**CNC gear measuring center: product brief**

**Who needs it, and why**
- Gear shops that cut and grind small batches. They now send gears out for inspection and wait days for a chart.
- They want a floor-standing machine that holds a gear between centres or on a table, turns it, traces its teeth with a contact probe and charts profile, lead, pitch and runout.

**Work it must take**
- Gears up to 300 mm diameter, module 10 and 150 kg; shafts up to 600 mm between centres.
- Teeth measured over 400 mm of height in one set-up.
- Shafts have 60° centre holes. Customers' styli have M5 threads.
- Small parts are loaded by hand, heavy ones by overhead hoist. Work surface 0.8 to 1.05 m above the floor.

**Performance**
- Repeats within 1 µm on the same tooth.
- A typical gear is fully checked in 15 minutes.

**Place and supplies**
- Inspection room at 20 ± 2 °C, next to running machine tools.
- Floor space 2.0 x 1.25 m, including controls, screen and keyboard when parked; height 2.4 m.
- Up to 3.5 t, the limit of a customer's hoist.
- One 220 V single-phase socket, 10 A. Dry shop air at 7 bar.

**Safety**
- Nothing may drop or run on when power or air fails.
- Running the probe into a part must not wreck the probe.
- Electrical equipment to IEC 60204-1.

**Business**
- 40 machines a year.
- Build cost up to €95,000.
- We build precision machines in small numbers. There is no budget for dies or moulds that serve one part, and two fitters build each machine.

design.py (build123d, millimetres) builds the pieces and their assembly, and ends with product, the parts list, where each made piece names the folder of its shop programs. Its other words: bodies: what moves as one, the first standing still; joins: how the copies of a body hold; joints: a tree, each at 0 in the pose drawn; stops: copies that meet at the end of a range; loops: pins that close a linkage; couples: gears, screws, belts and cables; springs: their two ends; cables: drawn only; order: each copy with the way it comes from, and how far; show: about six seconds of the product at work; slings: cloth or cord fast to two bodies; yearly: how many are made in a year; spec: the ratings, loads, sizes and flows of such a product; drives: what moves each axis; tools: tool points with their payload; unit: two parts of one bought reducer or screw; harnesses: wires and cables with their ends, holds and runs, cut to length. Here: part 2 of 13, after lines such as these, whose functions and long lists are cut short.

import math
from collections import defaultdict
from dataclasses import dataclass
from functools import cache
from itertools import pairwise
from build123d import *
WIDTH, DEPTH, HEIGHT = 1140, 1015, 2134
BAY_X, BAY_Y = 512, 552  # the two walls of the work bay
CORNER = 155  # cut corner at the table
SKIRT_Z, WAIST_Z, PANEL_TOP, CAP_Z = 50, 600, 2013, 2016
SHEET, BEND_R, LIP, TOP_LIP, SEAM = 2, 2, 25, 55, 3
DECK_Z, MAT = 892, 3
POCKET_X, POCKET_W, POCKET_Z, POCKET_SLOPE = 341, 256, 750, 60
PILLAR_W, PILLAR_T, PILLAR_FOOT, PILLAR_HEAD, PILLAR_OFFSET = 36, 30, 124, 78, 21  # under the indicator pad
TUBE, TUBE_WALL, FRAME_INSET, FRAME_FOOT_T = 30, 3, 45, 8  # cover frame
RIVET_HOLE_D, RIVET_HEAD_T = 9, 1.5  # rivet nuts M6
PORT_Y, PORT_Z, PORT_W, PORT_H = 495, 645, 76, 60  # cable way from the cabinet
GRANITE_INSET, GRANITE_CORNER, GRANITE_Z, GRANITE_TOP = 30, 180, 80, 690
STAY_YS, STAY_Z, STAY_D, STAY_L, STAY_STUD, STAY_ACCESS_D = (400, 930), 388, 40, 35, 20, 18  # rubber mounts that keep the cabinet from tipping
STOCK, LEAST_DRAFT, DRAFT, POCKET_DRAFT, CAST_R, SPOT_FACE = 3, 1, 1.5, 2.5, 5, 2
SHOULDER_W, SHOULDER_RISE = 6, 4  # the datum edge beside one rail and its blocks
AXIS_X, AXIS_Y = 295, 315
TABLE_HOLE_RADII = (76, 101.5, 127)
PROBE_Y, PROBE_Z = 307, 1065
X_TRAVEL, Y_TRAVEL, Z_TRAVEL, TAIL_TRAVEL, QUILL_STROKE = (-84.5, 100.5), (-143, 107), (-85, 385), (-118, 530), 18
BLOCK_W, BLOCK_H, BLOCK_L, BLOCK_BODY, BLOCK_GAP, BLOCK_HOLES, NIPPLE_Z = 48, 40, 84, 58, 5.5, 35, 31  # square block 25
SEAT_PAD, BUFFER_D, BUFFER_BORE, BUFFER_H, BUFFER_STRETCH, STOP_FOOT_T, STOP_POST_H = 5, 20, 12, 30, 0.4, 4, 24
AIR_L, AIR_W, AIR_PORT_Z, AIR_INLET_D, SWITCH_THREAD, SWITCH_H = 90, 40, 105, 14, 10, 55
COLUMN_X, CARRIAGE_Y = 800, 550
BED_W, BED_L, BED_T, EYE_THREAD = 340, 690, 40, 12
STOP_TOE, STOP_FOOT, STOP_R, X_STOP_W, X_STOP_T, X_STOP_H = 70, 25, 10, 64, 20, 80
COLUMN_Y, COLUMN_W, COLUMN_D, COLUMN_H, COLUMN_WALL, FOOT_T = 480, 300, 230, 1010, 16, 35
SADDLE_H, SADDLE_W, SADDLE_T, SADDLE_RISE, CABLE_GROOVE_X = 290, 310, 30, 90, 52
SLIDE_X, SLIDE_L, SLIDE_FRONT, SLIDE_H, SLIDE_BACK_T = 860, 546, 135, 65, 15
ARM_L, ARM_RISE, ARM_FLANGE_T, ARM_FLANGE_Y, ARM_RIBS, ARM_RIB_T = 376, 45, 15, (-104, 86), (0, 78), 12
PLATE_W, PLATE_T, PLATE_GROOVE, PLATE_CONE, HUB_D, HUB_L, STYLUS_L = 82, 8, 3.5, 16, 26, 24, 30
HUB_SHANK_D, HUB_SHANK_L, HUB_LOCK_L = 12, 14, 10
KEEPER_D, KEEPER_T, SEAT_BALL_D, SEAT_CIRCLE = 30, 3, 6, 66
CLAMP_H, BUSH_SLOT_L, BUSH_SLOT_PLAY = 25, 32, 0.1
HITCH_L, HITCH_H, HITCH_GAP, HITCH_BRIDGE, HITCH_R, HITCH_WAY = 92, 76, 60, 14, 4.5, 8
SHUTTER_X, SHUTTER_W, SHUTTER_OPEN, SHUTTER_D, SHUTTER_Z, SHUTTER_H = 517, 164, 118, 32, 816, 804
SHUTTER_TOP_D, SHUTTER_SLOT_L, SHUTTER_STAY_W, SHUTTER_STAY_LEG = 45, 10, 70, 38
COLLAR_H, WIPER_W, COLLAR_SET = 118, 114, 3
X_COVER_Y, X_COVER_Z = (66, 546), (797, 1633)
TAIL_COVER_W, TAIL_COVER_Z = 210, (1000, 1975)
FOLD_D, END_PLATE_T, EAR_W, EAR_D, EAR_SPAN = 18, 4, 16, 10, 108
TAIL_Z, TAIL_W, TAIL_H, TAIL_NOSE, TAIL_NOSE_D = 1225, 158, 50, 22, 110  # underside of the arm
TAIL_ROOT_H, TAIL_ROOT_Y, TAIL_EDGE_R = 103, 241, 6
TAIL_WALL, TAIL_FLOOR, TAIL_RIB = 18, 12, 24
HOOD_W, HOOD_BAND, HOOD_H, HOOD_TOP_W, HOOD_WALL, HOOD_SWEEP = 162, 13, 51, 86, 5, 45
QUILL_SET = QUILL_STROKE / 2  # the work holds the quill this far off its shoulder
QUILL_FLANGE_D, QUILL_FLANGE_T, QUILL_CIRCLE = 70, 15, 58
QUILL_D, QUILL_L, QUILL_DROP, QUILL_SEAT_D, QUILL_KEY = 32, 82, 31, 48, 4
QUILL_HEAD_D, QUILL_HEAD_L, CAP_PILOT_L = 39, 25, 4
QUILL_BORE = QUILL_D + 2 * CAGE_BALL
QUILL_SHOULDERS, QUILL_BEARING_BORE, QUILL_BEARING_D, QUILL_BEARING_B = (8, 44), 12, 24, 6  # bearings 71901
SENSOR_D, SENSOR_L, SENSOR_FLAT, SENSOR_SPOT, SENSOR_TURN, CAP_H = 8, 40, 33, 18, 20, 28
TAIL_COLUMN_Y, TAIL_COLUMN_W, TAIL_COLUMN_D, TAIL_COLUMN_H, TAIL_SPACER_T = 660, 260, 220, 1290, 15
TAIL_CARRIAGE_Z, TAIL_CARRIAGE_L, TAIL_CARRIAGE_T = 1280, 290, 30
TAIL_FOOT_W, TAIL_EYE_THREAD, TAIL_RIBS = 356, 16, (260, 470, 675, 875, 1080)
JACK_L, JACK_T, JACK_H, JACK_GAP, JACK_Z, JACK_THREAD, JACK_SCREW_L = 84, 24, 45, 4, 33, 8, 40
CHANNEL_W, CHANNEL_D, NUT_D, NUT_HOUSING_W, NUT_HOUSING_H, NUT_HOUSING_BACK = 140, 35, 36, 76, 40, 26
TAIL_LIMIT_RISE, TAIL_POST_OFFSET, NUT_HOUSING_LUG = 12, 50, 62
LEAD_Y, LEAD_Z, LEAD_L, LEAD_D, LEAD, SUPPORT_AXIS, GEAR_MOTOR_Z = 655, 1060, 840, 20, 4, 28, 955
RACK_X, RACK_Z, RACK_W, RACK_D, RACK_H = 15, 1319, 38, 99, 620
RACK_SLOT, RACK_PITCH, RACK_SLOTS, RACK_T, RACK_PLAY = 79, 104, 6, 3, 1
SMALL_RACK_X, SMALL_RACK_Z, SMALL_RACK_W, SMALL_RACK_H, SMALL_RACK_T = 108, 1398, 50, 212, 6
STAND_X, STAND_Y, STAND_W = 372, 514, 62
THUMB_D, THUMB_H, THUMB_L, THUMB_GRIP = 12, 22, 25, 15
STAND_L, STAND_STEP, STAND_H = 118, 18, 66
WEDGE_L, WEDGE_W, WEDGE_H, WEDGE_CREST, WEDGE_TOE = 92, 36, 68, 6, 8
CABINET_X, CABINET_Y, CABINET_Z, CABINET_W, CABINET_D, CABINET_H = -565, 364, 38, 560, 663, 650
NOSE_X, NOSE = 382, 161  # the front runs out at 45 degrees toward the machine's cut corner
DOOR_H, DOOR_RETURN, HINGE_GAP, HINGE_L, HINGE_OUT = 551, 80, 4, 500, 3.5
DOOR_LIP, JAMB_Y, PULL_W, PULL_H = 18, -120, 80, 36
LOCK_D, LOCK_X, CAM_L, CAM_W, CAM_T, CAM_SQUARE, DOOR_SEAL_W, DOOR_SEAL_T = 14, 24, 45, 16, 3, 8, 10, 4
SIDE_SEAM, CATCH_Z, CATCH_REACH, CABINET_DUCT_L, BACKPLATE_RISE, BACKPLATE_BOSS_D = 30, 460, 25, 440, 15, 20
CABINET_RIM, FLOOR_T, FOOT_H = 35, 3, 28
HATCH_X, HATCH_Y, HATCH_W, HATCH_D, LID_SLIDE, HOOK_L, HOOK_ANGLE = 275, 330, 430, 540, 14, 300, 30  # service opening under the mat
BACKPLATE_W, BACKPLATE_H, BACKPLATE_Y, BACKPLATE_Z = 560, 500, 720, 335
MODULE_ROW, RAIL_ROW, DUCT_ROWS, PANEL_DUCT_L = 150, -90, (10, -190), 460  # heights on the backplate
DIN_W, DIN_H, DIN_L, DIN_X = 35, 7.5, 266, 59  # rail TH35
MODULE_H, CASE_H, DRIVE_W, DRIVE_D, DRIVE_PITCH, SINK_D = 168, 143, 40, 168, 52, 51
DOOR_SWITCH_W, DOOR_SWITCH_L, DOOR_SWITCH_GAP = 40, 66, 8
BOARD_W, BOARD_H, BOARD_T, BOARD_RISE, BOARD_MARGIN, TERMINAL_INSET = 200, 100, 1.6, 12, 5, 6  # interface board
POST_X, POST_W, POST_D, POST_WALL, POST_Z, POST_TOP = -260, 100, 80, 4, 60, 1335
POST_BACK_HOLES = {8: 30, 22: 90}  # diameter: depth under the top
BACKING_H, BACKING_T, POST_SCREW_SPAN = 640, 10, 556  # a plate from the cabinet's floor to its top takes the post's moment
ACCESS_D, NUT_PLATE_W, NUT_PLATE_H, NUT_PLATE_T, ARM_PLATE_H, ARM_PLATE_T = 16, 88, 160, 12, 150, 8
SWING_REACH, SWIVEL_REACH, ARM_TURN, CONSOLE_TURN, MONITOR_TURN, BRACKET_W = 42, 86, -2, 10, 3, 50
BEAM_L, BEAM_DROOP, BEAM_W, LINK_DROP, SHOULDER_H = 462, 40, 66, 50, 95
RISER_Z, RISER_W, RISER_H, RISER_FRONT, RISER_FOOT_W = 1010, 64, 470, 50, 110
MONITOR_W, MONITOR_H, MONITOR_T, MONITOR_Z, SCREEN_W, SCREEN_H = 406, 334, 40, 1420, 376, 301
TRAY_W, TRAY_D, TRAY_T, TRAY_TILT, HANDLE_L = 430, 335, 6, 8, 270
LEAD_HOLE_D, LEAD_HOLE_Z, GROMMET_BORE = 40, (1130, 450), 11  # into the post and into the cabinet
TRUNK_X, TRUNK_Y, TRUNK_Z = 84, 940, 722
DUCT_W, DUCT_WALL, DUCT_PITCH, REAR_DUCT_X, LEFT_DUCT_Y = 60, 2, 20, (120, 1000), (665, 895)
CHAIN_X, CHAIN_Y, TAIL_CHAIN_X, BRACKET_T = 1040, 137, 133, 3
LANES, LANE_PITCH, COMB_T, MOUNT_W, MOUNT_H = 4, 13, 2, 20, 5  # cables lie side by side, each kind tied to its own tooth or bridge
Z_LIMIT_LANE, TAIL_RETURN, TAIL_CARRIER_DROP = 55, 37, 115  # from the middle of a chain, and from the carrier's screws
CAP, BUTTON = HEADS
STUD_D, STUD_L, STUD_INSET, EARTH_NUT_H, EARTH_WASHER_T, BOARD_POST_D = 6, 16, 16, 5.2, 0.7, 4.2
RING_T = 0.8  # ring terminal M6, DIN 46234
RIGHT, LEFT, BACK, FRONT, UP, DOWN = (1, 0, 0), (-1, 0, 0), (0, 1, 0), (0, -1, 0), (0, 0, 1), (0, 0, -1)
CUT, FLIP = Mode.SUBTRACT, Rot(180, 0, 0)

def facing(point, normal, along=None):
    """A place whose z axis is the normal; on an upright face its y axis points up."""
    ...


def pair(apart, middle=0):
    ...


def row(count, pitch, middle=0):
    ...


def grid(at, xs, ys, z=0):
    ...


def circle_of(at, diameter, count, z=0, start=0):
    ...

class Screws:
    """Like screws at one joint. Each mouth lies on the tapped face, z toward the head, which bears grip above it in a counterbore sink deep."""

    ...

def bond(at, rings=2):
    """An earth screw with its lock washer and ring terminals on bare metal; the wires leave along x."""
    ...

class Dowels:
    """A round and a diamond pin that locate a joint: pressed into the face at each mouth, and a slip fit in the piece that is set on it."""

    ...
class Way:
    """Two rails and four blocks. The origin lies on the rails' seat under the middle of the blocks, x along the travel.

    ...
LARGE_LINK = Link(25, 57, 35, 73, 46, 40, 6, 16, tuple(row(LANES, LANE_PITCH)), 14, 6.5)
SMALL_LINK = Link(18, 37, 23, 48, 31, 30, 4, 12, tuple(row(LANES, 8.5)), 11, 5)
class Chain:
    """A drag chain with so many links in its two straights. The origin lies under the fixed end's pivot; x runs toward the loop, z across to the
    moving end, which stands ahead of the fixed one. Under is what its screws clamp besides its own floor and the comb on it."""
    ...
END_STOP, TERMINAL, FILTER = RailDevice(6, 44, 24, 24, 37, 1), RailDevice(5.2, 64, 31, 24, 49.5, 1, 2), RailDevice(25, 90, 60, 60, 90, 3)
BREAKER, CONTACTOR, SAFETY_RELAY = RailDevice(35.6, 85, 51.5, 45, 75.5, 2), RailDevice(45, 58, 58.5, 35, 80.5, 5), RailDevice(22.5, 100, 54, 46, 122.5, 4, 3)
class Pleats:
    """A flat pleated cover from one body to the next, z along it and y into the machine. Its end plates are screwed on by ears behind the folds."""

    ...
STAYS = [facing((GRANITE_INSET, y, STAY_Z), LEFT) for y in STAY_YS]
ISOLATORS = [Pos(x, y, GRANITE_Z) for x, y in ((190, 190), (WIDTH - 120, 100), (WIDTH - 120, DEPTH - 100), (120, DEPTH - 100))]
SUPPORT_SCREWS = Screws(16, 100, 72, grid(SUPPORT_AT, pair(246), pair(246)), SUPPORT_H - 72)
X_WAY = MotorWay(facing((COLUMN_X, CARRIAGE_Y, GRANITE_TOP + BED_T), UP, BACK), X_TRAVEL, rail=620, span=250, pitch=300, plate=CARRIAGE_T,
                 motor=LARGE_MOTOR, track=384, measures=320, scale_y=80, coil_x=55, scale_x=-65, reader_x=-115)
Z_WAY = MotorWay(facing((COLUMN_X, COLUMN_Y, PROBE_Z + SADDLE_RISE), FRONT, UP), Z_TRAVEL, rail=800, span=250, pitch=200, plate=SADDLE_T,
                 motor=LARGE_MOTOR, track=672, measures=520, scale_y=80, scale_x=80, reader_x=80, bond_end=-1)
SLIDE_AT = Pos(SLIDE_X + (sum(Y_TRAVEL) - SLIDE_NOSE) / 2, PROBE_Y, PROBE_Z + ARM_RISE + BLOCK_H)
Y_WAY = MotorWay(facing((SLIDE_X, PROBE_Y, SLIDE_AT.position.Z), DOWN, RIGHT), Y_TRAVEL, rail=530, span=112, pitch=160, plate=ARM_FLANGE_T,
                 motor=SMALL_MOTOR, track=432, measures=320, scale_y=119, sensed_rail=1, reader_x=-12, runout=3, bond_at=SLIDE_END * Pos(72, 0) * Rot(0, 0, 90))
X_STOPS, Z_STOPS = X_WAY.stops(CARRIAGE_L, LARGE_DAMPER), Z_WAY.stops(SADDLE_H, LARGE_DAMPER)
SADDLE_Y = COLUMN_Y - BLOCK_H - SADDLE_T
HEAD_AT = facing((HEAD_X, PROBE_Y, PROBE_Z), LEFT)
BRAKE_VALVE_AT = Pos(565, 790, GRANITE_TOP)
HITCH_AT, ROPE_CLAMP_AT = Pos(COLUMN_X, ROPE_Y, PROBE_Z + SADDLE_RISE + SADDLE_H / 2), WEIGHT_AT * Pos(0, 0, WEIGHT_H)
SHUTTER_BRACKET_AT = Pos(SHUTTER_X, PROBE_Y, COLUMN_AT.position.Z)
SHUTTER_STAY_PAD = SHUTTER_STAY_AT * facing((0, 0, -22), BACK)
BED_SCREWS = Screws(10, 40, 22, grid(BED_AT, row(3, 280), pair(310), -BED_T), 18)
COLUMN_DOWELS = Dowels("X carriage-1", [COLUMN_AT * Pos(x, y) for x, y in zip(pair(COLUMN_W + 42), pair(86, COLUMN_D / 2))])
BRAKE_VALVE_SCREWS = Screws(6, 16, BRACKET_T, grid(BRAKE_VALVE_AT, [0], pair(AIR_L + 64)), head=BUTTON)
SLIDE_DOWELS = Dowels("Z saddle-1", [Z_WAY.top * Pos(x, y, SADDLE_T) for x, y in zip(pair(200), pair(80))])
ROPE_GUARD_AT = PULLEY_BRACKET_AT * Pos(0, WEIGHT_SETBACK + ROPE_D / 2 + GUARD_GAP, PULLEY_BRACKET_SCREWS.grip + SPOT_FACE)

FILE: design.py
ROPE_GUARD_SCREWS = Screws(6, 12, BRACKET_T, grid(ROPE_GUARD_AT, pair(24), [30]), head=BUTTON)
HITCH_SCREWS = Screws(8, 90, HITCH_H, grid(HITCH_AT, pair((HITCH_L + HITCH_GAP) / 2), [0]))
WEIGHT_CLAMP_SCREWS = Screws(8, 30, 16, grid(ROPE_CLAMP_AT, pair(60), [0]), CLAMP_H - 16)
SHUTTER_BRACKET_SCREWS = Screws(6, 16, 6, grid(SHUTTER_BRACKET_AT, [110], (60, 110)))
SHUTTER_SCREWS = Screws(5, 8, SHEET, grid(SHUTTER_BRACKET_AT, [14], pair(144), 6), head=BUTTON)
SHUTTER_TOP_SCREWS = Screws(5, 8, BRACKET_T, grid(Pos(SHUTTER_X, PROBE_Y), [SHUTTER_TOP_D - 9], pair(40), SHUTTER_Z + SHUTTER_H), head=BUTTON)
SHUTTER_STAY_SCREWS = Screws(5, 12, BRACKET_T, grid(SHUTTER_STAY_PAD, pair(36), [0]), head=BUTTON)

# Tailstock
TAIL_WAY = Way(facing((AXIS_X, TAIL_COLUMN_Y, TAIL_CARRIAGE_Z), FRONT, UP), TAIL_TRAVEL, rail=955, span=200, pitch=200, plate=TAIL_CARRIAGE_T,
               sensed=(NUT_HOUSING_H / 2, NUT_HOUSING_W / 2, TAIL_LIMIT_RISE - CHANNEL_D), bond_end=-1)
# The nut housing's lug meets a buffer 3 past each end of the travel
TAIL_POSTS = grid(TAIL_WAY.at, pair(TAIL_WAY.stroke + NUT_HOUSING_H + BUFFER_D + 6, TAIL_WAY.middle), [-TAIL_POST_OFFSET], TAIL_LIMIT_RISE - CHANNEL_D - STOP_FOOT_T)
TAIL_POST_SCREWS = Screws(6, 35, STOP_POST_H, TAIL_POSTS)
WAYS = (X_WAY, Z_WAY, Y_WAY, TAIL_WAY)
TAIL_COLUMN_AT = Pos(AXIS_X, TAIL_COLUMN_Y, GRANITE_TOP + TAIL_SPACER_T)
TAIL_COLUMN_EYE = TAIL_COLUMN_AT * Pos(0, (TAIL_COLUMN_D + CHANNEL_D) / 2, TAIL_COLUMN_H)
JACK_REACH = JACK_T / 2 + JACK_GAP
JACK_BLOCKS = [Pos(AXIS_X + x, TAIL_COLUMN_Y + y, GRANITE_TOP) * Rot(0, 0, turn) for x, y, turn in (
    (105, SEAT_PAD - JACK_REACH, 0), *((TAIL_FOOT_W / 2 + JACK_REACH, y, 90) for y in pair(105, (TAIL_COLUMN_D + SEAT_PAD) / 2)))]
JACK_PULLS, JACK_PUSHES = ([at * facing((x, JACK_REACH, JACK_Z), FRONT) for at in JACK_BLOCKS] for x in pair(20))
TAIL_ARM_AT = Pos(AXIS_X, AXIS_Y, TAIL_Z)
TAIL_REACH = TAIL_COLUMN_Y - BLOCK_H - TAIL_CARRIAGE_T - AXIS_Y
HOOD_AT = TAIL_ARM_AT * Pos(0, 0, TAIL_H)
HOOD_SWITCH = facing((-(HOOD_W + HOOD_TOP_W) / 4, 74, (HOOD_BAND + HOOD_H) / 2), (-1, 0, 1))
ROCKER_WAY = TAIL_ARM_AT * facing((0, TAIL_REACH, TAIL_ROOT_H - 17), BACK)
QUILL_SLEEVE_AT = TAIL_ARM_AT * Pos(0, 0, -TAIL_NOSE)
QUILL_AT = TAIL_ARM_AT * Pos(0, 0, QUILL_SET - QUILL_DROP)
QUILL_BEARINGS = [QUILL_AT * Pos(0, 0, z) for z in (QUILL_SHOULDERS[0] - QUILL_BEARING_B, QUILL_SHOULDERS[1])]
QUILL_KEY_AT = QUILL_AT * facing((0, -QUILL_BORE / 2, QUILL_L - QUILL_HEAD_L / 2), FRONT)
SENSOR_AT = HOOD_AT * Rot(0, 0, SENSOR_TURN) * facing((0, SENSOR_FLAT, 10), BACK)  # it sees the quill's rim at half the stroke
LEAD_AT = Pos(AXIS_X, LEAD_Y, LEAD_Z) * Rot(0, 0, 180)
FREE_SUPPORT_AT = LEAD_AT * Pos(0, 0, LEAD_L + 4.5)
SUPPORT_FEET = [at * facing((0, -SUPPORT_AXIS, z), BACK) for at, z in ((LEAD_AT, -15.5), (FREE_SUPPORT_AT, 0))]
NUT_AT = Pos(AXIS_X, LEAD_Y, TAIL_CARRIAGE_Z - NUT_HOUSING_H / 2)
NUT_NIPPLE_AT = NUT_AT * facing((0, NUT_HOUSING_BACK, NUT_HOUSING_H / 2), BACK)
GREASE_BLOCK_AT = TAIL_COLUMN_AT * facing((85, TAIL_COLUMN_D + SEAT_PAD, TAIL_RIBS[0]), BACK)
GREASE_INLET, GREASE_OUTLET = GREASE_BLOCK_AT * Pos(0, 0, 20), GREASE_BLOCK_AT * facing((0, -15, 9), FRONT)
GEAR_MOTOR_AT = Pos(AXIS_X, LEAD_Y, GEAR_MOTOR_Z)
CHANNEL_BACK = TAIL_COLUMN_Y + CHANNEL_D - LEAD_Y
TAIL_COLUMN_SCREWS = Screws(16, 80, FOOT_T + TAIL_SPACER_T, grid(TAIL_COLUMN_AT, pair(TAIL_COLUMN_W + 50), (35, TAIL_COLUMN_D - 30), -TAIL_SPACER_T), SPOT_FACE)
JACK_BLOCK_SCREWS = Screws(10, 40, 24, [mouth for at in JACK_BLOCKS for mouth in grid(at, pair(JACK_L - JACK_T), [0])], JACK_H - 24)
JACK_PULL_SCREWS = Screws(JACK_THREAD, JACK_SCREW_L, JACK_GAP + JACK_T, JACK_PULLS)
FIXED_SUPPORT_SCREWS = Screws(6, 50, 38, grid(SUPPORT_FEET[0], pair(54), pair(15)))  # BK 15 base
FREE_SUPPORT_SCREWS = Screws(6, 50, 38, grid(SUPPORT_FEET[1], pair(54), [0]))  # BF 15 base
NUT_SCREWS = Screws(6, 20, 10, circle_of(NUT_AT * FLIP, 47, 4, start=45))
NUT_HOUSING_SCREWS = Screws(8, 25, 12, grid(TAIL_WAY.top, [6], pair(56)), TAIL_CARRIAGE_T - 12)
GEAR_MOTOR_SCREWS = Screws(5, 16, 8, circle_of(GEAR_MOTOR_AT, 44, 4, start=45), 8)
MOTOR_PAD_AT = GEAR_MOTOR_AT * facing((0, CHANNEL_BACK, 8), FRONT)
MOTOR_BRACKET_SCREWS = Screws(6, 50, 38, grid(MOTOR_PAD_AT, pair(70), [0]), 32)
TAIL_ROOT_AT = TAIL_ARM_AT * facing((0, TAIL_REACH, 0), BACK)
TAIL_ARM_SCREWS = Screws(10, 35, 19, grid(TAIL_ROOT_AT, pair(64), (15, 86)), TAIL_CARRIAGE_T - 19)  # reached through the column's windows
TAIL_ARM_DOWELS = Dowels("Tailstock carriage-1", [at * FLIP for at in grid(TAIL_ROOT_AT, pair(120), [53])])
DOWELS = (COLUMN_DOWELS, SLIDE_DOWELS, TAIL_ARM_DOWELS)
GREASE_BLOCK_SCREWS = Screws(5, 30, 20, grid(GREASE_BLOCK_AT, pair(32), [0]))
QUILL_SLEEVE_SCREWS = Screws(4, 20, QUILL_FLANGE_T - 4.5, circle_of(QUILL_SLEEVE_AT * FLIP, QUILL_CIRCLE, 4, start=45), 4.5)
CENTRE_RETAINER = Screws(5, 12, 1.2, [QUILL_BEARINGS[1] * Pos(0, 0, QUILL_BEARING_B)], head=BUTTON)  # set with threadlocker
SPRING_CAP_SCREWS = Screws(4, 30, 22, circle_of(HOOD_AT, QUILL_CIRCLE, 4, start=45), CAP_H - 22)
HOOD_BOSSES = (66, 190)
HOOD_SCREWS = Screws(5, 50, 40, [HOOD_AT * Pos(0, y) * FLIP for y in HOOD_BOSSES], 32)

# Drag chains and ducts
COLUMN_PAD_X, TAIL_PAD_X, SLIDE_PAD_Y = COLUMN_X + COLUMN_W / 2 + SEAT_PAD, AXIS_X - TAIL_COLUMN_W / 2 - 3, PROBE_Y - SLIDE_FRONT - 3
X_CHAIN = Chain(LARGE_LINK, facing((CHAIN_X, 520 + X_WAY.middle, GRANITE_TOP + BRACKET_T), UP, FRONT), 75, 4, X_WAY.middle, 20, BRACKET_T)
Z_CHAIN = Chain(LARGE_LINK, facing((CHAIN_X, 625, 1360 + Z_WAY.middle), FRONT, UP), 75, 7, -Z_WAY.middle)
Y_CHAIN = Chain(SMALL_LINK, facing((895 + Y_WAY.middle, CHAIN_Y, 1265), DOWN, LEFT), 75, 6, Y_WAY.middle)
TAIL_CHAIN = Chain(SMALL_LINK, facing((TAIL_CHAIN_X, 709, 1135 + TAIL_WAY.middle), FRONT, DOWN), 48, 12, TAIL_WAY.middle)  # it hangs under the arm's lead way
CHAINS = (X_CHAIN, Z_CHAIN, Y_CHAIN, TAIL_CHAIN)
X_CARRIER_PAD = facing((COLUMN_PAD_X, X_CHAIN.carrier.position.Y, 908), RIGHT)
Z_BRACKET_PADS = [facing((COLUMN_PAD_X, 660, z), RIGHT) for z in (1040, 1620)]
Y_BRACKET_PAD = facing((840, SLIDE_PAD_Y, 1188), FRONT)
Y_CARRIER_PAD = facing((Y_CHAIN.carrier.position.X, 214, Y_CHAIN.carrier.position.Z), DOWN)
TAIL_BRACKET_PAD = facing((TAIL_PAD_X, 745, 1540), LEFT)
TAIL_CARRIER_PAD = facing((189, TAIL_CHAIN.carrier.position.Y, TAIL_CHAIN.carrier.position.Z + TAIL_CARRIER_DROP), FRONT)
Z_CARRIER_AT = facing((930, SADDLE_Y + SADDLE_T, HITCH_AT.position.Z), UP, RIGHT)
CHAIN_PAD_W, CHAIN_PAD_H = 52, 22
TRAY_SCREWS = Screws(6, 16, BRACKET_T, [X_CHAIN.at * Pos(210, 0, -BRACKET_T)], head=BUTTON)
X_CARRIER_SCREWS, Z_BRACKET_SCREWS, Y_BRACKET_SCREWS, Y_CARRIER_SCREWS, TAIL_BRACKET_SCREWS, Z_CARRIER_SCREWS, TAIL_CARRIER_SCREWS = (
    Screws(5, 12, BRACKET_T, [at for pad in pads for at in grid(pad, pair(24), [0])], head=BUTTON)
    for pads in ([X_CARRIER_PAD], Z_BRACKET_PADS, [Y_BRACKET_PAD], [Y_CARRIER_PAD], [TAIL_BRACKET_PAD], [Z_CARRIER_AT * Pos(0, -19)], [TAIL_CARRIER_PAD]))
DUCTS = [(Pos(sum(REAR_DUCT_X) / 2, TRUNK_Y, GRANITE_TOP), REAR_DUCT_X[1] - REAR_DUCT_X[0]),
         (Pos(TRUNK_X, sum(LEFT_DUCT_Y) / 2, GRANITE_TOP) * Rot(0, 0, 90), LEFT_DUCT_Y[1] - LEFT_DUCT_Y[0])]
DUCT_SCREWS = Screws(6, 16, DUCT_WALL, [at for (duct, length), count in zip(DUCTS, (3, 2))
                                        for at in grid(duct, row(count, (length - 80) / (count - 1)), [0])], head=BUTTON)

# Covers
TOWER = [(BAY_X, 0), (WIDTH, 0), (WIDTH, DEPTH), (0, DEPTH), (0, BAY_Y), (BAY_X, BAY_Y)]
FRAME_CORNERS = [(x + (FRAME_INSET if x < WIDTH else -FRAME_INSET), y + (FRAME_INSET if y < DEPTH else -FRAME_INSET)) for x, y in TOWER]
FRAME_TOP = PANEL_TOP - SHEET - RIVET_HEAD_T
FRAME_FEET = [Pos(x, y, GRANITE_TOP) * Rot(0, 0, turn) for (x, y), turn in zip(FRAME_CORNERS, (0, 90, 180, 270, 0, 90))]
FRAME_SIDES = [(Vector(a), Vector(b)) for a, b in zip(FRAME_CORNERS, FRAME_CORNERS[1:] + FRAME_CORNERS[:1])]
FRAME_RAILS = [facing((a + b) / 2 + Vector(0, 0, FRAME_TOP - TUBE / 2), UP, b - a) for a, b in FRAME_SIDES]
FRONT_SKIRT_AT, REAR_SKIRT_AT, APRON_AT = Pos(0, 0, SKIRT_Z), Pos(WIDTH, DEPTH, SKIRT_Z), Pos(0, 0, WAIST_Z)
PROBE_WALL_AT, FRONT_PANEL_AT, CORNER_PANEL_AT, LEFT_PANEL_AT, TAIL_WALL_AT = (Pos(x, y, WAIST_Z) for x, y in TOWER[:5])
RIGHT_PANEL_AT, REAR_PANEL_AT = Pos(WIDTH, DEPTH / 2, WAIST_Z) * Rot(0, 0, 90), Pos(WIDTH / 2, DEPTH, WAIST_Z) * Rot(0, 0, 180)
ROOF_AT, DECK_AT = Pos(0, 0, HEIGHT), Pos(0, 0, DECK_Z)
POCKET_AT = Pos(POCKET_X, 0, POCKET_Z) * Rot(POCKET_SLOPE, 0, 0)
JOG_PLATE_AT = POCKET_AT * Pos(2, 82)
JOYSTICKS = grid(JOG_PLATE_AT, (-68, -3), [30], SHEET)
STOP_BUTTONS = [JOG_PLATE_AT * Pos(63, 26, SHEET), facing((0, 313, 836), LEFT)]
JOG_BUTTON_AT, OFF_BUTTON_AT, ON_BUTTON_AT = JOG_PLATE_AT * Pos(66, -42, SHEET), facing((0, 320, 786), LEFT), facing((0, 274, 790), LEFT)
FUSE_AT, DRIVE_SWITCH_AT = facing((0, 235, 790), LEFT), facing((0, 235, 836), LEFT)
HOUR_METER_AT = facing((97, CORNER - 97, 538), (-1, -1, 0))
PAD_AT = Pos(151, 174, DECK_Z) * Rot(0, 0, -45)
KEY_AT = Pos(181, 87, DECK_Z + MAT) * Rot(0, 0, 142)
LOOP_KEY_AT = Pos(467, 174, DECK_Z + MAT) * Rot(0, 0, 192)
PILLAR_AT = PAD_AT * Pos(0, -PILLAR_OFFSET, GRANITE_TOP - DECK_Z)
# The sphere's stand is parked in the deck's corner. To qualify a stylus, its two thumb screws go into the inner and outer hole of a row in the table.
STAND_AT = Pos(STAND_X, STAND_Y, DECK_Z + MAT)
THUMB_SCREWS = grid(STAND_AT, [STAND_STEP / 2], pair(TABLE_HOLE_RADII[-1] - TABLE_HOLE_RADII[0]), THUMB_GRIP)
PARKING_HOLES = [at * Pos(0, 0, -THUMB_GRIP - MAT) for at in THUMB_SCREWS]
WEDGE_AT = STAND_AT * Pos(STAND_STEP, (WEDGE_W - STAND_W) / 2, STAND_H)
SPHERE_SEAT = WEDGE_AT * facing((WEDGE_CREST + 13, 0, WEDGE_H - 13), (1, 0, 1))
RACK_AT = Pos(RACK_X, BAY_Y, RACK_Z)
RACK_SLOT_Z = row(RACK_SLOTS, RACK_PITCH, RACK_H / 2)

CHANGE_PLATES = [HEAD_AT, *(RACK_AT * facing((RACK_W - RACK_T / 2, -59, RACK_SLOT_Z[k]), way) * Pos(0, 0, -PLATE_T / 2) for k, way in ((1, LEFT), (2, RIGHT)))]
HUBS = [at * Pos(0, 0, PLATE_T + PLATE_CONE) for at in CHANGE_PLATES]
HUB_LOCK = facing((HUB_SHANK_D / 2 - 0.02 + HUB_LOCK_L, 0, PLATE_T + PLATE_CONE - 5), RIGHT)  # a set screw holds the hub at its angle
SEAT_BALLS = circle_of(Pos(), SEAT_CIRCLE, 3, 1, start=90)  # a kinematic seat: three balls in the plate lie in three vees in the head
SMALL_RACK_AT = facing((SMALL_RACK_X, BAY_Y, SMALL_RACK_Z), FRONT)


def behind_skin(left=(), right=(), rear=(), heights=()):
    """Places on the inner face of the left, right and rear covers, looking outward."""
    return [place for z in heights for place in (*(facing((SHEET, y, z), LEFT) for y in left), *(facing((WIDTH - SHEET, y, z), RIGHT) for y in right),
                                                 *(facing((x, DEPTH - SHEET, z), BACK) for x in rear))]


def on_frame(*spots):
    """Places on top of the frame, each as (rail, distance from its middle)."""
    return [FRAME_RAILS[rail] * Pos(along, 0, TUBE / 2) for rail, along in spots]


SERVICE_SPOTS = {"right": pair(440, DEPTH / 2), "rear": pair(520, WIDTH / 2)}
FRAME_SCREWS = Screws(10, 25, FRAME_FOOT_T, [at * Pos(43, 43) for at in FRAME_FEET])
FRONT_SKIRT_SCREWS = Screws(6, 12, SHEET, behind_skin(left=(300, 600), right=[90], heights=(150, 520)), head=BUTTON)
REAR_SKIRT_SCREWS = Screws(6, 12, SHEET, behind_skin(left=[760], right=[230], rear=SERVICE_SPOTS["rear"], heights=(150, 520)), head=BUTTON)
APRON_SCREWS = Screws(6, 12, SHEET, behind_skin(left=(280, 400), heights=[660]), head=BUTTON)
SERVICE_LOW_SCREWS = Screws(6, 12, SHEET, behind_skin(**SERVICE_SPOTS, heights=[640]), head=BUTTON)
SERVICE_TOP_SCREWS = Screws(6, 12, SHEET, behind_skin(**SERVICE_SPOTS, heights=[FRAME_TOP - TUBE / 2]), head=BUTTON)
STANDOFFS = [mouth for group in (FRONT_SKIRT_SCREWS, REAR_SKIRT_SCREWS, APRON_SCREWS, SERVICE_LOW_SCREWS) for mouth in group.mouths]
RIVET_SPOTS = (0, -140), (0, 200), (1, -410), (1, 410), (2, -465), (2, 465), (3, -130), (3, 70), (4, -180), (4, 180), (5, -190), (5, 200)
RIVET_NUTS = on_frame(*RIVET_SPOTS)
PANEL_TOP_SCREWS = Screws(6, 20, SHEET, [at * Pos(0, 0, RIVET_HEAD_T) for at in RIVET_NUTS], head=BUTTON)
PANEL_FOOT_SCREWS = Screws(5, 8, SHEET, [Pos(x, y, WAIST_Z) for x, y in (
    (15, 640), (600, 15), (700, 15), (1050, 15), (WIDTH - 15, 95), (WIDTH - 15, DEPTH - 95), (WIDTH - 95, DEPTH - 15), (95, DEPTH - 15), (15, 920), (15, 720))], head=BUTTON)
SPACER_SPOTS = (0, -100), (0, 235), (2, -495), (3, -160), (3, 40)
ROOF_SPACERS = on_frame(*SPACER_SPOTS)
ROOF_SPACER_L = HEIGHT - SHEET - FRAME_TOP
PANEL_BOSS_L = FRAME_INSET - TUBE / 2 - SHEET
ROOF_SCREWS = Screws(6, 12, SHEET, [at * Pos(0, 0, ROOF_SPACER_L) for at in ROOF_SPACERS], head=BUTTON)
BAY_CORNER_SCREWS = Screws(5, 8, SHEET, [facing((BAY_X, BAY_Y + 15, z), LEFT) for z in row(3, 500, 1400)], head=BUTTON)
DECK_SCREWS = Screws(5, 8, SHEET, [facing((x, BAY_Y, DECK_Z - 15), BACK) for x in (100, 450)], head=BUTTON)
APRON_END_SCREWS = Screws(5, 8, SHEET, [facing((BAY_X, 15, z), RIGHT) for z in (720, 850)], head=BUTTON)
PAD_SCREWS = Screws(5, 16, 11, grid(PAD_AT * Pos(0, -PILLAR_OFFSET) * FLIP, pair(PILLAR_HEAD - 14), [0]))
PILLAR_SCREWS = Screws(10, 35, 16, grid(PILLAR_AT, pair(PILLAR_FOOT - 22), [0]))
WEDGE_TOE_SCREW = Screws(6, 20, WEDGE_TOE, [WEDGE_AT * Pos(WEDGE_L - 9, 0)])
WEDGE_HEEL_SCREW = Screws(6, 50, 38, [WEDGE_AT * Pos(16, 0) * FLIP], STAND_H - 38)
RACK_SCREWS = Screws(5, 8, RACK_T, [RACK_AT * facing((23, 0, z), FRONT) for z in (90, RACK_H - 15)], head=BUTTON)
SMALL_RACK_SCREWS = Screws(4, 12, SMALL_RACK_T, grid(SMALL_RACK_AT, pair(38), (-99, 48)), head=BUTTON)
INSERT_PLACES = {6: X_CHAIN.screws.mouths + TRAY_SCREWS.mouths + DUCT_SCREWS.mouths + BRAKE_VALVE_SCREWS.mouths, 8: STAYS,
                 10: BED_SCREWS.mouths + FRAME_SCREWS.mouths + PILLAR_SCREWS.mouths + JACK_BLOCK_SCREWS.mouths,
                 16: SUPPORT_SCREWS.mouths + TAIL_COLUMN_SCREWS.mouths, 24: [at * FLIP for at in ISOLATORS]}
X_COVER_FRAME = facing((BAY_X + SHEET, sum(X_COVER_Y) / 2, sum(X_COVER_Z) / 2), RIGHT)
TAIL_COVER_FRAME = facing((AXIS_X, BAY_Y + SHEET, sum(TAIL_COVER_Z) / 2), BACK)
X_COVER_L, X_COVER_H, TAIL_COVER_L = (high - low for low, high in (X_COVER_Y, X_COVER_Z, TAIL_COVER_Z))
X_GUIDES, X_ENDS, TAIL_GUIDES, TAIL_ENDS = ([frame * Rot(0, 0, turn + side) * Pos(0, apart / 2) for side in (0, 180)] for frame, turn, apart in (
    (X_COVER_FRAME, 0, X_COVER_H), (X_COVER_FRAME, 90, X_COVER_L), (TAIL_COVER_FRAME, 90, TAIL_COVER_W + 2), (TAIL_COVER_FRAME, 0, TAIL_COVER_L)))
X_FOLDS = [(SHUTTER_X + 11, y, sum(X_COVER_Z) / 2) for y in (X_COVER_Y[0], *pair(SHUTTER_W, PROBE_Y), X_COVER_Y[1])]
Z_FOLDS = [(SHUTTER_X + 13, PROBE_Y, z) for z in (SHUTTER_Z + SHEET, *pair(COLLAR_H, PROBE_Z), SHUTTER_Z + SHUTTER_H - SHEET)]
TAIL_FOLDS = [(AXIS_X, BAY_Y + 16, z) for z in (TAIL_COVER_Z[0], TAIL_Z, TAIL_Z + TAIL_ROOT_H, TAIL_COVER_Z[1])]
X_PLEATS = [Pleats(bodies, *X_FOLDS[k:k + 2], RIGHT, X_COVER_H - 2, folds, row(4, 240))
            for k, bodies, folds in ((0, ("frame", "column"), 12), (2, ("column", "frame"), 11))]
Z_PLEATS = [Pleats(bodies, *Z_FOLDS[k:k + 2], RIGHT, SHUTTER_W - 10, 20, pair(EAR_SPAN), SHUTTER_OPEN + 14)
            for k, bodies in ((0, ("column", "saddle")), (2, ("saddle", "column")))]
TAIL_PLEATS = [Pleats(bodies, *TAIL_FOLDS[k:k + 2], BACK, TAIL_COVER_W, 26, pair(EAR_SPAN)) for k, bodies in ((0, ("frame", "tailstock")), (2, ("tailstock", "frame")))]
PLEATED = dict(zip(("Front X bellows", "Rear X bellows", "Lower Z bellows", "Upper Z bellows", "Lower tailstock bellows", "Upper tailstock bellows"),
                   X_PLEATS + Z_PLEATS + TAIL_PLEATS))
X_END_SCREWS, Z_END_SCREWS, TAIL_END_SCREWS = ((first.screws[0], second.screws[1]) for first, second in (X_PLEATS, Z_PLEATS, TAIL_PLEATS))
X_RIDER_SCREWS, Z_RIDER_SCREWS, TAIL_RIDER_SCREWS = ((first.screws[1], second.screws[0]) for first, second in (X_PLEATS, Z_PLEATS, TAIL_PLEATS))

# Side cabinet
CABINET_AT = Pos(CABINET_X, CABINET_Y, CABINET_Z)
CABINET_BACK = CABINET_Y + CABINET_D
CABINET_FRONT = [(0, 0), (NOSE_X, 0), (NOSE_X + NOSE, -NOSE), (CABINET_W, -NOSE)]
CABINET_FLOOR_AT = CABINET_AT * Pos(0, 0, SHEET)
CABINET_FEET = grid(CABINET_FLOOR_AT, (55, CABINET_W - 55), (70, CABINET_D - 55), FLOOR_T)
FOOT_STUDS = [Pos(at.position.X, at.position.Y, FOOT_H) for at in CABINET_FEET]
COMPUTER_AT = CABINET_FLOOR_AT * Pos(160, 270, FLOOR_T)
# The lid carries the mat. It hooks under the top at the back, and its two nuts are undone through the open door
CABINET_TOP_AT, LID_AT = (CABINET_AT * Pos(0, 0, CABINET_H + z) for z in (0, SHEET))
LID_HOOK_AT = LID_AT * Pos(HATCH_X, HATCH_Y + HATCH_D / 2 - 5)
LID_STUDS = [at * FLIP for at in grid(LID_AT, pair(180, HATCH_X), [42], SHEET)]
HINGE_AT = CABINET_AT * Pos(-HINGE_OUT, DOOR_RETURN + HINGE_GAP / 2, (DOOR_H - HINGE_L) / 2)
PULL_AT = CABINET_AT * facing((NOSE_X + 75, -75, 517), (-1, -1, 0))
LOCK_AT = PULL_AT * Pos(LOCK_X, 0)  # in the pull's recess; its cam turns up behind the brow's lip
CAM_AT = LOCK_AT * Pos(0, 0, -DOOR_LIP - 0.3) * Rot(0, 180, 0)
CATCH_AT = CABINET_AT * facing((NOSE_X, 0, 0), (-1, -1, 0)) * facing((170, CATCH_Z, -SHEET), LEFT, BACK)  # its poles hold the steel door, without the strike plate
CABINET_SIDE_X = CABINET_X + CABINET_W
PORTS = facing((CABINET_SIDE_X, PORT_Y, PORT_Z), RIGHT), facing((0, PORT_Y, PORT_Z), LEFT)
CABINET_DUCT_AT = facing((CABINET_SIDE_X - SHEET, 770, PORT_Z), LEFT)
EARTH_STUDS = {"Cabinet side-1": facing((CABINET_SIDE_X, 400, 140), LEFT, DOWN), "Cabinet door-1": CABINET_AT * facing((0, 40, 120), RIGHT, DOWN),
               "Apron-1": facing((0, 420, 745), RIGHT, BACK), "Connector plate-1": facing((-390, CABINET_BACK + SHEET, 190), FRONT, DOWN),
               "Front skirt-1": facing((0, 640, 560), RIGHT, FRONT), "Rear skirt-1": facing((0, 730, 560), RIGHT, FRONT), "Roof-1": facing((110, 840, HEIGHT), DOWN),
               "Rear panel-1": facing((190, DEPTH - STUD_INSET, PANEL_TOP), DOWN), "Right panel-1": facing((WIDTH - STUD_INSET, 830, PANEL_TOP), DOWN, FRONT),
               **{host: facing((x, y, PANEL_TOP - SHEET), UP, inward) for host, x, y, inward in (  # in the top lips, under the roof
                   ("Tailstock wall-1", STUD_INSET, 640, RIGHT), ("Left panel-1", STUD_INSET, 780, RIGHT), ("Corner panel-1", WIDTH - STUD_INSET, 900, LEFT),
                   ("Front panel-1", WIDTH - STUD_INSET, 115, LEFT), ("Probe wall-1", BAY_X + STUD_INSET, 160, RIGHT))}}
EARTH_RINGS = [at * Pos(0, 0, SHEET + EARTH_NUT_H) for at in EARTH_STUDS.values()]
STUD_RINGS = {**dict.fromkeys(("Apron-1", "Front skirt-1", "Probe wall-1", "Front panel-1", "Corner panel-1", "Connector plate-1"), 2),
              **dict.fromkeys(("Tailstock wall-1", "Left panel-1"), 3)}  # the other studs take one
EARTH_LOCK_NUTS = [at * Pos(0, 0, STUD_RINGS.get(host, 1) * RING_T) for host, at in zip(EARTH_STUDS, EARTH_RINGS)]
MAIN_SWITCH_AT, MAINS_LAMP_AT = facing((CABINET_X, 930, 645), LEFT), facing((CABINET_X, 862, 650), LEFT)
FAN_AT, INLET_AT, CONNECTOR_PLATE_AT = (facing((x, CABINET_BACK, z), BACK) for x, z in ((-422, 565), (-110, 200), (-420, 220)))
SPARE_PORT_AT = facing((-530, CABINET_BACK, 615), BACK)
CONNECTORS = grid(CONNECTOR_PLATE_AT, [0], row(3, 60), SHEET)
BACKPLATE_AT = facing((CABINET_SIDE_X - SHEET - BACKPLATE_RISE, BACKPLATE_Y, BACKPLATE_Z), LEFT)
PANEL, RISER_DUCT_X = BACKPLATE_AT * Pos(0, 0, FLOOR_T), BACKPLATE_Y - PORT_Y
PANEL_DUCTS = [*grid(PANEL, [RISER_DUCT_X - (DUCT_W + PANEL_DUCT_L) / 2 - 2], DUCT_ROWS), PANEL * Pos(RISER_DUCT_X, DUCT_ROWS[0]) * Rot(0, 0, 90)]
DRIVES = grid(PANEL, row(4, DRIVE_PITCH, -158), [MODULE_ROW])  # X, Y, Z and the table
CONTROLLER_AT, TABLE_SUPPLY_AT, SUPPLY_AT = grid(PANEL, (-5, 78, 150), [MODULE_ROW])
DIN_RAIL_AT = PANEL * Pos(DIN_X, RAIL_ROW)
ON_RAIL = [END_STOP, FILTER, CONTACTOR, SAFETY_RELAY, *[TERMINAL] * 17, BREAKER, BREAKER, END_STOP]  # the breakers are next to the door
FIRST_STOP, FILTER_AT, CONTACTOR_AT, RELAY_AT, *TERMINALS, DRIVE_BREAKER_AT, CONTROL_BREAKER_AT, LAST_STOP = (
    DIN_RAIL_AT * Pos(sum(before.w for before in ON_RAIL[:k]) + (device.w - DIN_L) / 2 + 1, 0) for k, device in enumerate(ON_RAIL))
LIVE, NEUTRAL, EARTH, PLUS, MINUS, JUNCTIONS = (0, 3), (1, 4), (2, 5, 6, 7, 8), (9, 11), (10, 12), (13, 14, 15, 16)  # places in the row of terminals
BRIDGES = [TERMINALS[0] * Pos(sum(places) / 2 * TERMINAL.w, y, TERMINAL.depth) for places, y in zip((LIVE, NEUTRAL, PLUS, MINUS), 2 * pair(10))]
DOOR_SWITCH_AT = CABINET_FLOOR_AT * Pos(335, SHEET + DOOR_SWITCH_GAP, FLOOR_T)
BOARD_AT = BACKPLATE_AT * Pos(-176, RAIL_ROW, BOARD_RISE)
BOARD_TERMINALS = {"supply": (-78, 1), "enable": (-62, 1), "motor": (-78, -1), "rocker": (-54, -1), "preload": (-36, -1), "tailstock limits": (-18, -1),
                   "x limits": (14, -1), "z limits": (30, -1), "y limits": (46, -1), "jog panel": (72, -1)}  # place along the edge; upper or lower edge
BOARD_HEADER = (45, 40)
DIN_SCREWS = Screws(5, 8, 1, grid(DIN_RAIL_AT, pair(DIN_L - 20), [0]), head=BUTTON)
PANEL_BOND = bond(PANEL * facing((RISER_DUCT_X + 42, -200, 0), UP, BACK), 1)
BOARD_SCREWS = Screws(3, 8, BOARD_T, grid(BOARD_AT, row(3, BOARD_W / 2 - BOARD_MARGIN), pair(BOARD_H - 2 * BOARD_MARGIN)), head=BUTTON)
CATCH_SCREWS = Screws(3, 8, 3, grid(CATCH_AT, pair(39), [7.9]), head=BUTTON)
STAY_SCREWS = Screws(8, 12, SHEET, [at * Pos(0, 0, STAY_L) for at in STAYS])
CAM_SCREW = Screws(4, 8, CAM_T + 1, [CAM_AT], head=BUTTON)
CABINET_DUCT_SCREWS = Screws(5, 8, DUCT_WALL, grid(CABINET_DUCT_AT, pair(300), [0]), head=BUTTON)
PANEL_DUCT_SCREWS = Screws(5, 8, DUCT_WALL, [p for at in PANEL_DUCTS for p in grid(at, pair(300), [0])], head=BUTTON)
DOOR_SWITCH_SCREWS = Screws(5, 16, 10, grid(DOOR_SWITCH_AT, pair(24), [DOOR_SWITCH_L - 10]))
FAN_SCREWS = Screws(4, 12, 6, [p for at in (FAN_AT, INLET_AT) for p in grid(at, pair(136), pair(136))], 10, BUTTON)
CONNECTOR_PLATE_SCREWS = Screws(5, 8, SHEET, grid(CONNECTOR_PLATE_AT, pair(120), pair(220)), head=BUTTON)
BACKPLATE_SCREWS = Screws(6, 12, FLOOR_T, grid(BACKPLATE_AT, pair(BACKPLATE_W - 30), pair(BACKPLATE_H - 24)), head=BUTTON)
MODULE_SCREWS = Screws(4, 8, 3, [p for at in (*DRIVES, CONTROLLER_AT, SUPPLY_AT, TABLE_SUPPLY_AT) for p in grid(at, [0], pair(MODULE_H - 12))], head=BUTTON)
DEVICE_BACKS = {  # what is screwed onto each 22 mm device from behind its panel
    f"{name}-{k + 1}": at * Pos(0, 0, -SHEET * (2 if at in (STOP_BUTTONS[0], *JOYSTICKS, JOG_BUTTON_AT) else 1))
    for name, places in (("Stop contacts", STOP_BUTTONS), ("Joystick housing", JOYSTICKS), ("Button contact", (JOG_BUTTON_AT, OFF_BUTTON_AT)),
                         ("Lit button contact", [ON_BUTTON_AT]), ("Fuse barrel", [FUSE_AT]), ("Main switch block", [MAIN_SWITCH_AT]),
                         ("Lamp holder", [MAINS_LAMP_AT]), ("Connector shell", CONNECTORS[:1]), ("Network shell", CONNECTORS[1:2]), ("Printer shell", CONNECTORS[2:]))
    for k, at in enumerate(places)}


def backs(piece):
    return [at for name, at in DEVICE_BACKS.items() if name.startswith(piece)]


# Console
POST_AT = Pos(POST_X, CABINET_BACK + POST_D / 2, POST_Z)
BACKING_AT = facing((POST_X, CABINET_BACK - SHEET, CABINET_Z + SHEET + FLOOR_T + BACKING_H / 2), FRONT)
LEAD_HOLES = [facing((POST_X, CABINET_BACK, z), FRONT) for z in LEAD_HOLE_Z]
SWING_AT = Pos(POST_X, CABINET_BACK - SWING_REACH, POST_TOP)
SHOULDER_AT = SWING_AT * Pos(0, 0, SHOULDER_H) * Rot(0, 0, ARM_TURN)
BEAM_AT = SHOULDER_AT * Rot(BEAM_DROOP, 0, 0)
LINK_AT = Pos(0, 0, -LINK_DROP) * BEAM_AT
WRIST_AT = BEAM_AT * Pos(0, -BEAM_L) * Rot(-BEAM_DROOP, 0, 0)
LINK_PINS = [at * facing((-20, 0, -LINK_DROP), RIGHT) for at in (SHOULDER_AT, WRIST_AT)]
WRIST_DROP = WRIST_AT.position.Z - RISER_Z
RISER_AT = WRIST_AT * Pos(0, -SWIVEL_REACH, -WRIST_DROP) * Rot(0, 0, CONSOLE_TURN)
MONITOR_AT = RISER_AT * Rot(0, 0, MONITOR_TURN) * facing((3, -RISER_FRONT - 6, MONITOR_Z - RISER_Z), FRONT)
TRAY_AT = RISER_AT * Pos(-3, -76, -3) * Rot(TRAY_TILT, 0, 0)
KEYBOARD_AT = TRAY_AT * Pos(20, -142)
POST_SCREWS = Screws(8, 16, SHEET + POST_WALL, grid(BACKING_AT * FLIP, pair(60), pair(POST_SCREW_SPAN)))
ACCESS_HOLES = [at * Pos(0, 0, SHEET + POST_D) for at in POST_SCREWS.mouths]
POST_BACK_MOUTHS = {d: facing((POST_X, CABINET_BACK + POST_D, POST_TOP - drop), BACK) for d, drop in POST_BACK_HOLES.items()}
NUT_PLATE_AT = facing((POST_X, CABINET_BACK + POST_WALL, POST_TOP - 5 - NUT_PLATE_H / 2), FRONT)
ARM_BRACKET_SCREWS = Screws(8, 25, ARM_PLATE_T + POST_WALL, grid(NUT_PLATE_AT, [0], (10, -40)))
MONITOR_SCREWS = Screws(4, 12, 6, grid(MONITOR_AT * FLIP, pair(100), pair(100)), head=BUTTON)  # VESA 100

# Cable holds. Each place lies on the face that the holder is bonded or screwed to, x along the cables.
MOTOR_LANE, EARTH_LANE, AIR_LANE, SIGNAL_LANE = range(LANES)  # side by side, from the outside of the machine inward
FLANGE_UNDER, SLIDE_TOP, SADDLE_BACK, CARRIAGE_UNDER = PROBE_Z + ARM_RISE - ARM_FLANGE_T, SLIDE_AT.position.Z + SLIDE_H, SADDLE_Y + SADDLE_T, X_WAY.top.position.Z
SLIDE_RIB_Y, GROOVE_Z, BED_TOP, CHANNEL_WALL = PROBE_Y - 19, Z_WAY.at.position.Z + CABLE_GROOVE_X, GRANITE_TOP + BED_T - SEAT_PAD, AXIS_X - CHANNEL_W / 2
CABINET_INSIDE, CABINET_BOTTOM = CABINET_BACK - SHEET, CABINET_Z + SHEET + FLOOR_T
X_TIES_Y, Y_TIES_X = 790, 1026  # where the cables leave the X chain's tray and the Y chain's bracket

TIE_MOUNTS = {name: (host, facing(spot, normal, along)) for name, host, spot, normal, along in (
    ("arm channel", "Probe arm-1", (735, PROBE_Y, FLANGE_UNDER), DOWN, RIGHT),
    ("arm flange", "Probe arm-1", (935, 214, FLANGE_UNDER + ARM_FLANGE_T), UP, RIGHT),
    *((f"y bracket {k}", "Y chain bracket-1", (Y_TIES_X, y, Y_CHAIN.at.position.Z), DOWN, RIGHT) for k, y in enumerate(pair(MOUNT_W + 1, CHAIN_Y), 1)),
    ("slide nose", "Y slide-1", (748, SLIDE_RIB_Y, SLIDE_TOP), UP, RIGHT),
    ("slide middle", "Y slide-1", (918, SLIDE_RIB_Y, SLIDE_TOP), UP, RIGHT),
    ("saddle top", "Z saddle-1", (COLUMN_X, SADDLE_BACK, 1288), BACK, RIGHT),
    ("saddle groove", "Z saddle-1", (940, SADDLE_BACK - 10, GROOVE_Z), BACK, RIGHT),
    ("column side", "Measuring column-1", (COLUMN_X + COLUMN_W / 2, 540, 960), RIGHT, (0, 1, 1)),
    ("carriage front", "X carriage-1", (857, 519, CARRIAGE_UNDER), DOWN, RIGHT),
    ("carriage land", "X carriage-1", (975, 519, CARRIAGE_UNDER - SHOULDER_RISE), DOWN, RIGHT),
    ("carriage rear", "X carriage-1", (975, 642, CARRIAGE_UNDER - SHOULDER_RISE), DOWN, RIGHT),
    ("bed front", "X bed-1", (858, 400, BED_TOP), UP, BACK),
    ("bed rear", "X bed-1", (858, 720, BED_TOP), UP, BACK),
    ("rear stop", "X stop-1", (COLUMN_X, X_STOPS[0].position.Y + X_STOP_T, GRANITE_TOP + AIR_PORT_Z), BACK, LEFT),
    ("valve foot", "Granite base-1", (603, 770, GRANITE_TOP), UP, FRONT),
    ("valve side", "Brake valve-1", (BRAKE_VALVE_AT.position.X - AIR_W / 2 - BRACKET_T, 815, 780), LEFT, DOWN),
    ("tailstock hollow", "Tailstock arm-1", (254, 482, TAIL_Z + TAIL_FLOOR), UP, BACK),
    ("tailstock back", "Tailstock carriage-1", (232, TAIL_COLUMN_Y - BLOCK_H, ROCKER_WAY.position.Z), BACK, LEFT),
    *((f"channel {name}", "Tailstock column-1", (CHANNEL_WALL, 680, z), RIGHT, DOWN) for name, z in (("top", 1620), ("middle", 1290), ("foot", 900))),
    ("spindle side", "Granite base-1", (128, 400, GRANITE_TOP), UP, BACK),
    ("jack foot", "Granite base-1", (474, 590, GRANITE_TOP), UP, BACK),
    ("column foot", "Granite base-1", (330, 560, GRANITE_TOP), UP, RIGHT),
    ("column front", "Tailstock column-1", (395, TAIL_COLUMN_Y + SEAT_PAD, 860), FRONT, DOWN),
    ("meter lead", "Granite base-1", (45, 235, GRANITE_TOP), UP, BACK),
    ("deck front", "Deck plate-1", (200, 75, DECK_Z - SHEET), DOWN, LEFT),
    ("deck side", "Deck plate-1", (70, 170, DECK_Z - SHEET), DOWN, BACK),
    ("apron side", "Apron-1", (SHEET, 375, 725), RIGHT, BACK),
    ("tailstock lip", "Tailstock wall-1", (335, BAY_Y + 25, PANEL_TOP), UP, RIGHT),
    ("probe lip", "Probe wall-1", (BAY_X + 25, 435, PANEL_TOP), UP, FRONT),
    ("front lip", "Front panel-1", (850, 40, PANEL_TOP), UP, RIGHT),
    *((f"tube {k}", "Right frame tube-1", (WIDTH - FRAME_INSET, y, FRAME_TOP - TUBE), DOWN, BACK) for k, y in enumerate((340, 670), 1)),
    ("cabinet side low", "Cabinet shell-1", (CABINET_X + SHEET, 930, 400), RIGHT, DOWN),
    ("cabinet rear left", "Cabinet shell-1", (-500, CABINET_INSIDE, 370), FRONT, RIGHT),
    ("cabinet floor rear", "Cabinet floor-1", (-200, 940, CABINET_BOTTOM), UP, RIGHT),
    ("cabinet side rear", "Cabinet shell-1", (CABINET_X + SHEET, 800, 90), RIGHT, FRONT),
    ("cabinet floor right", "Cabinet floor-1", (-140, 520, CABINET_BOTTOM), UP, RIGHT),
    ("cabinet hinge", "Cabinet shell-1", (CABINET_X + SHEET, 490, 90), RIGHT, DOWN))}
TIE_MOUNTS |= {name: (host, at * facing(spot, normal, along)) for name, host, at, spot, normal, along in (
    ("riser", "Console riser-1", RISER_AT, (0, 26 - RISER_FRONT, 190), BACK, DOWN), ("wrist", "Arm wrist-1", WRIST_AT, (20, 0, -100), RIGHT, BACK),
    ("link", "Arm link-1", LINK_AT, (0, -270, -10), DOWN, BACK))}
TIE_PLATES = {name: (host, facing(spot, normal, along)) for name, host, spot, normal, along in (
    ("slide plate", "Y slide-1", (CHAIN_X + 38, SLIDE_RIB_Y, SLIDE_TOP), UP, BACK),
    ("riser plate", "Z chain bracket-1", (Z_CHAIN.at * Pos(-180, 0)).position, FRONT, UP),
    ("chain plate", "X chain tray-1", (CHAIN_X, X_TIES_Y, GRANITE_TOP + BRACKET_T), UP, BACK),
    ("trunk plate", "Granite base-1", (TRUNK_X + 5, 556, GRANITE_TOP), UP, FRONT),
    ("tailstock plate", "Granite base-1", (160, 503, GRANITE_TOP), UP, LEFT),
    ("table plate", "Granite base-1", (TRUNK_X - 12, 405, GRANITE_TOP), UP, FRONT),
    ("backing plate", "Post backing-1", (POST_X, CABINET_INSIDE - BACKING_T, BACKPLATE_Z + DUCT_ROWS[0]), FRONT, RIGHT))}
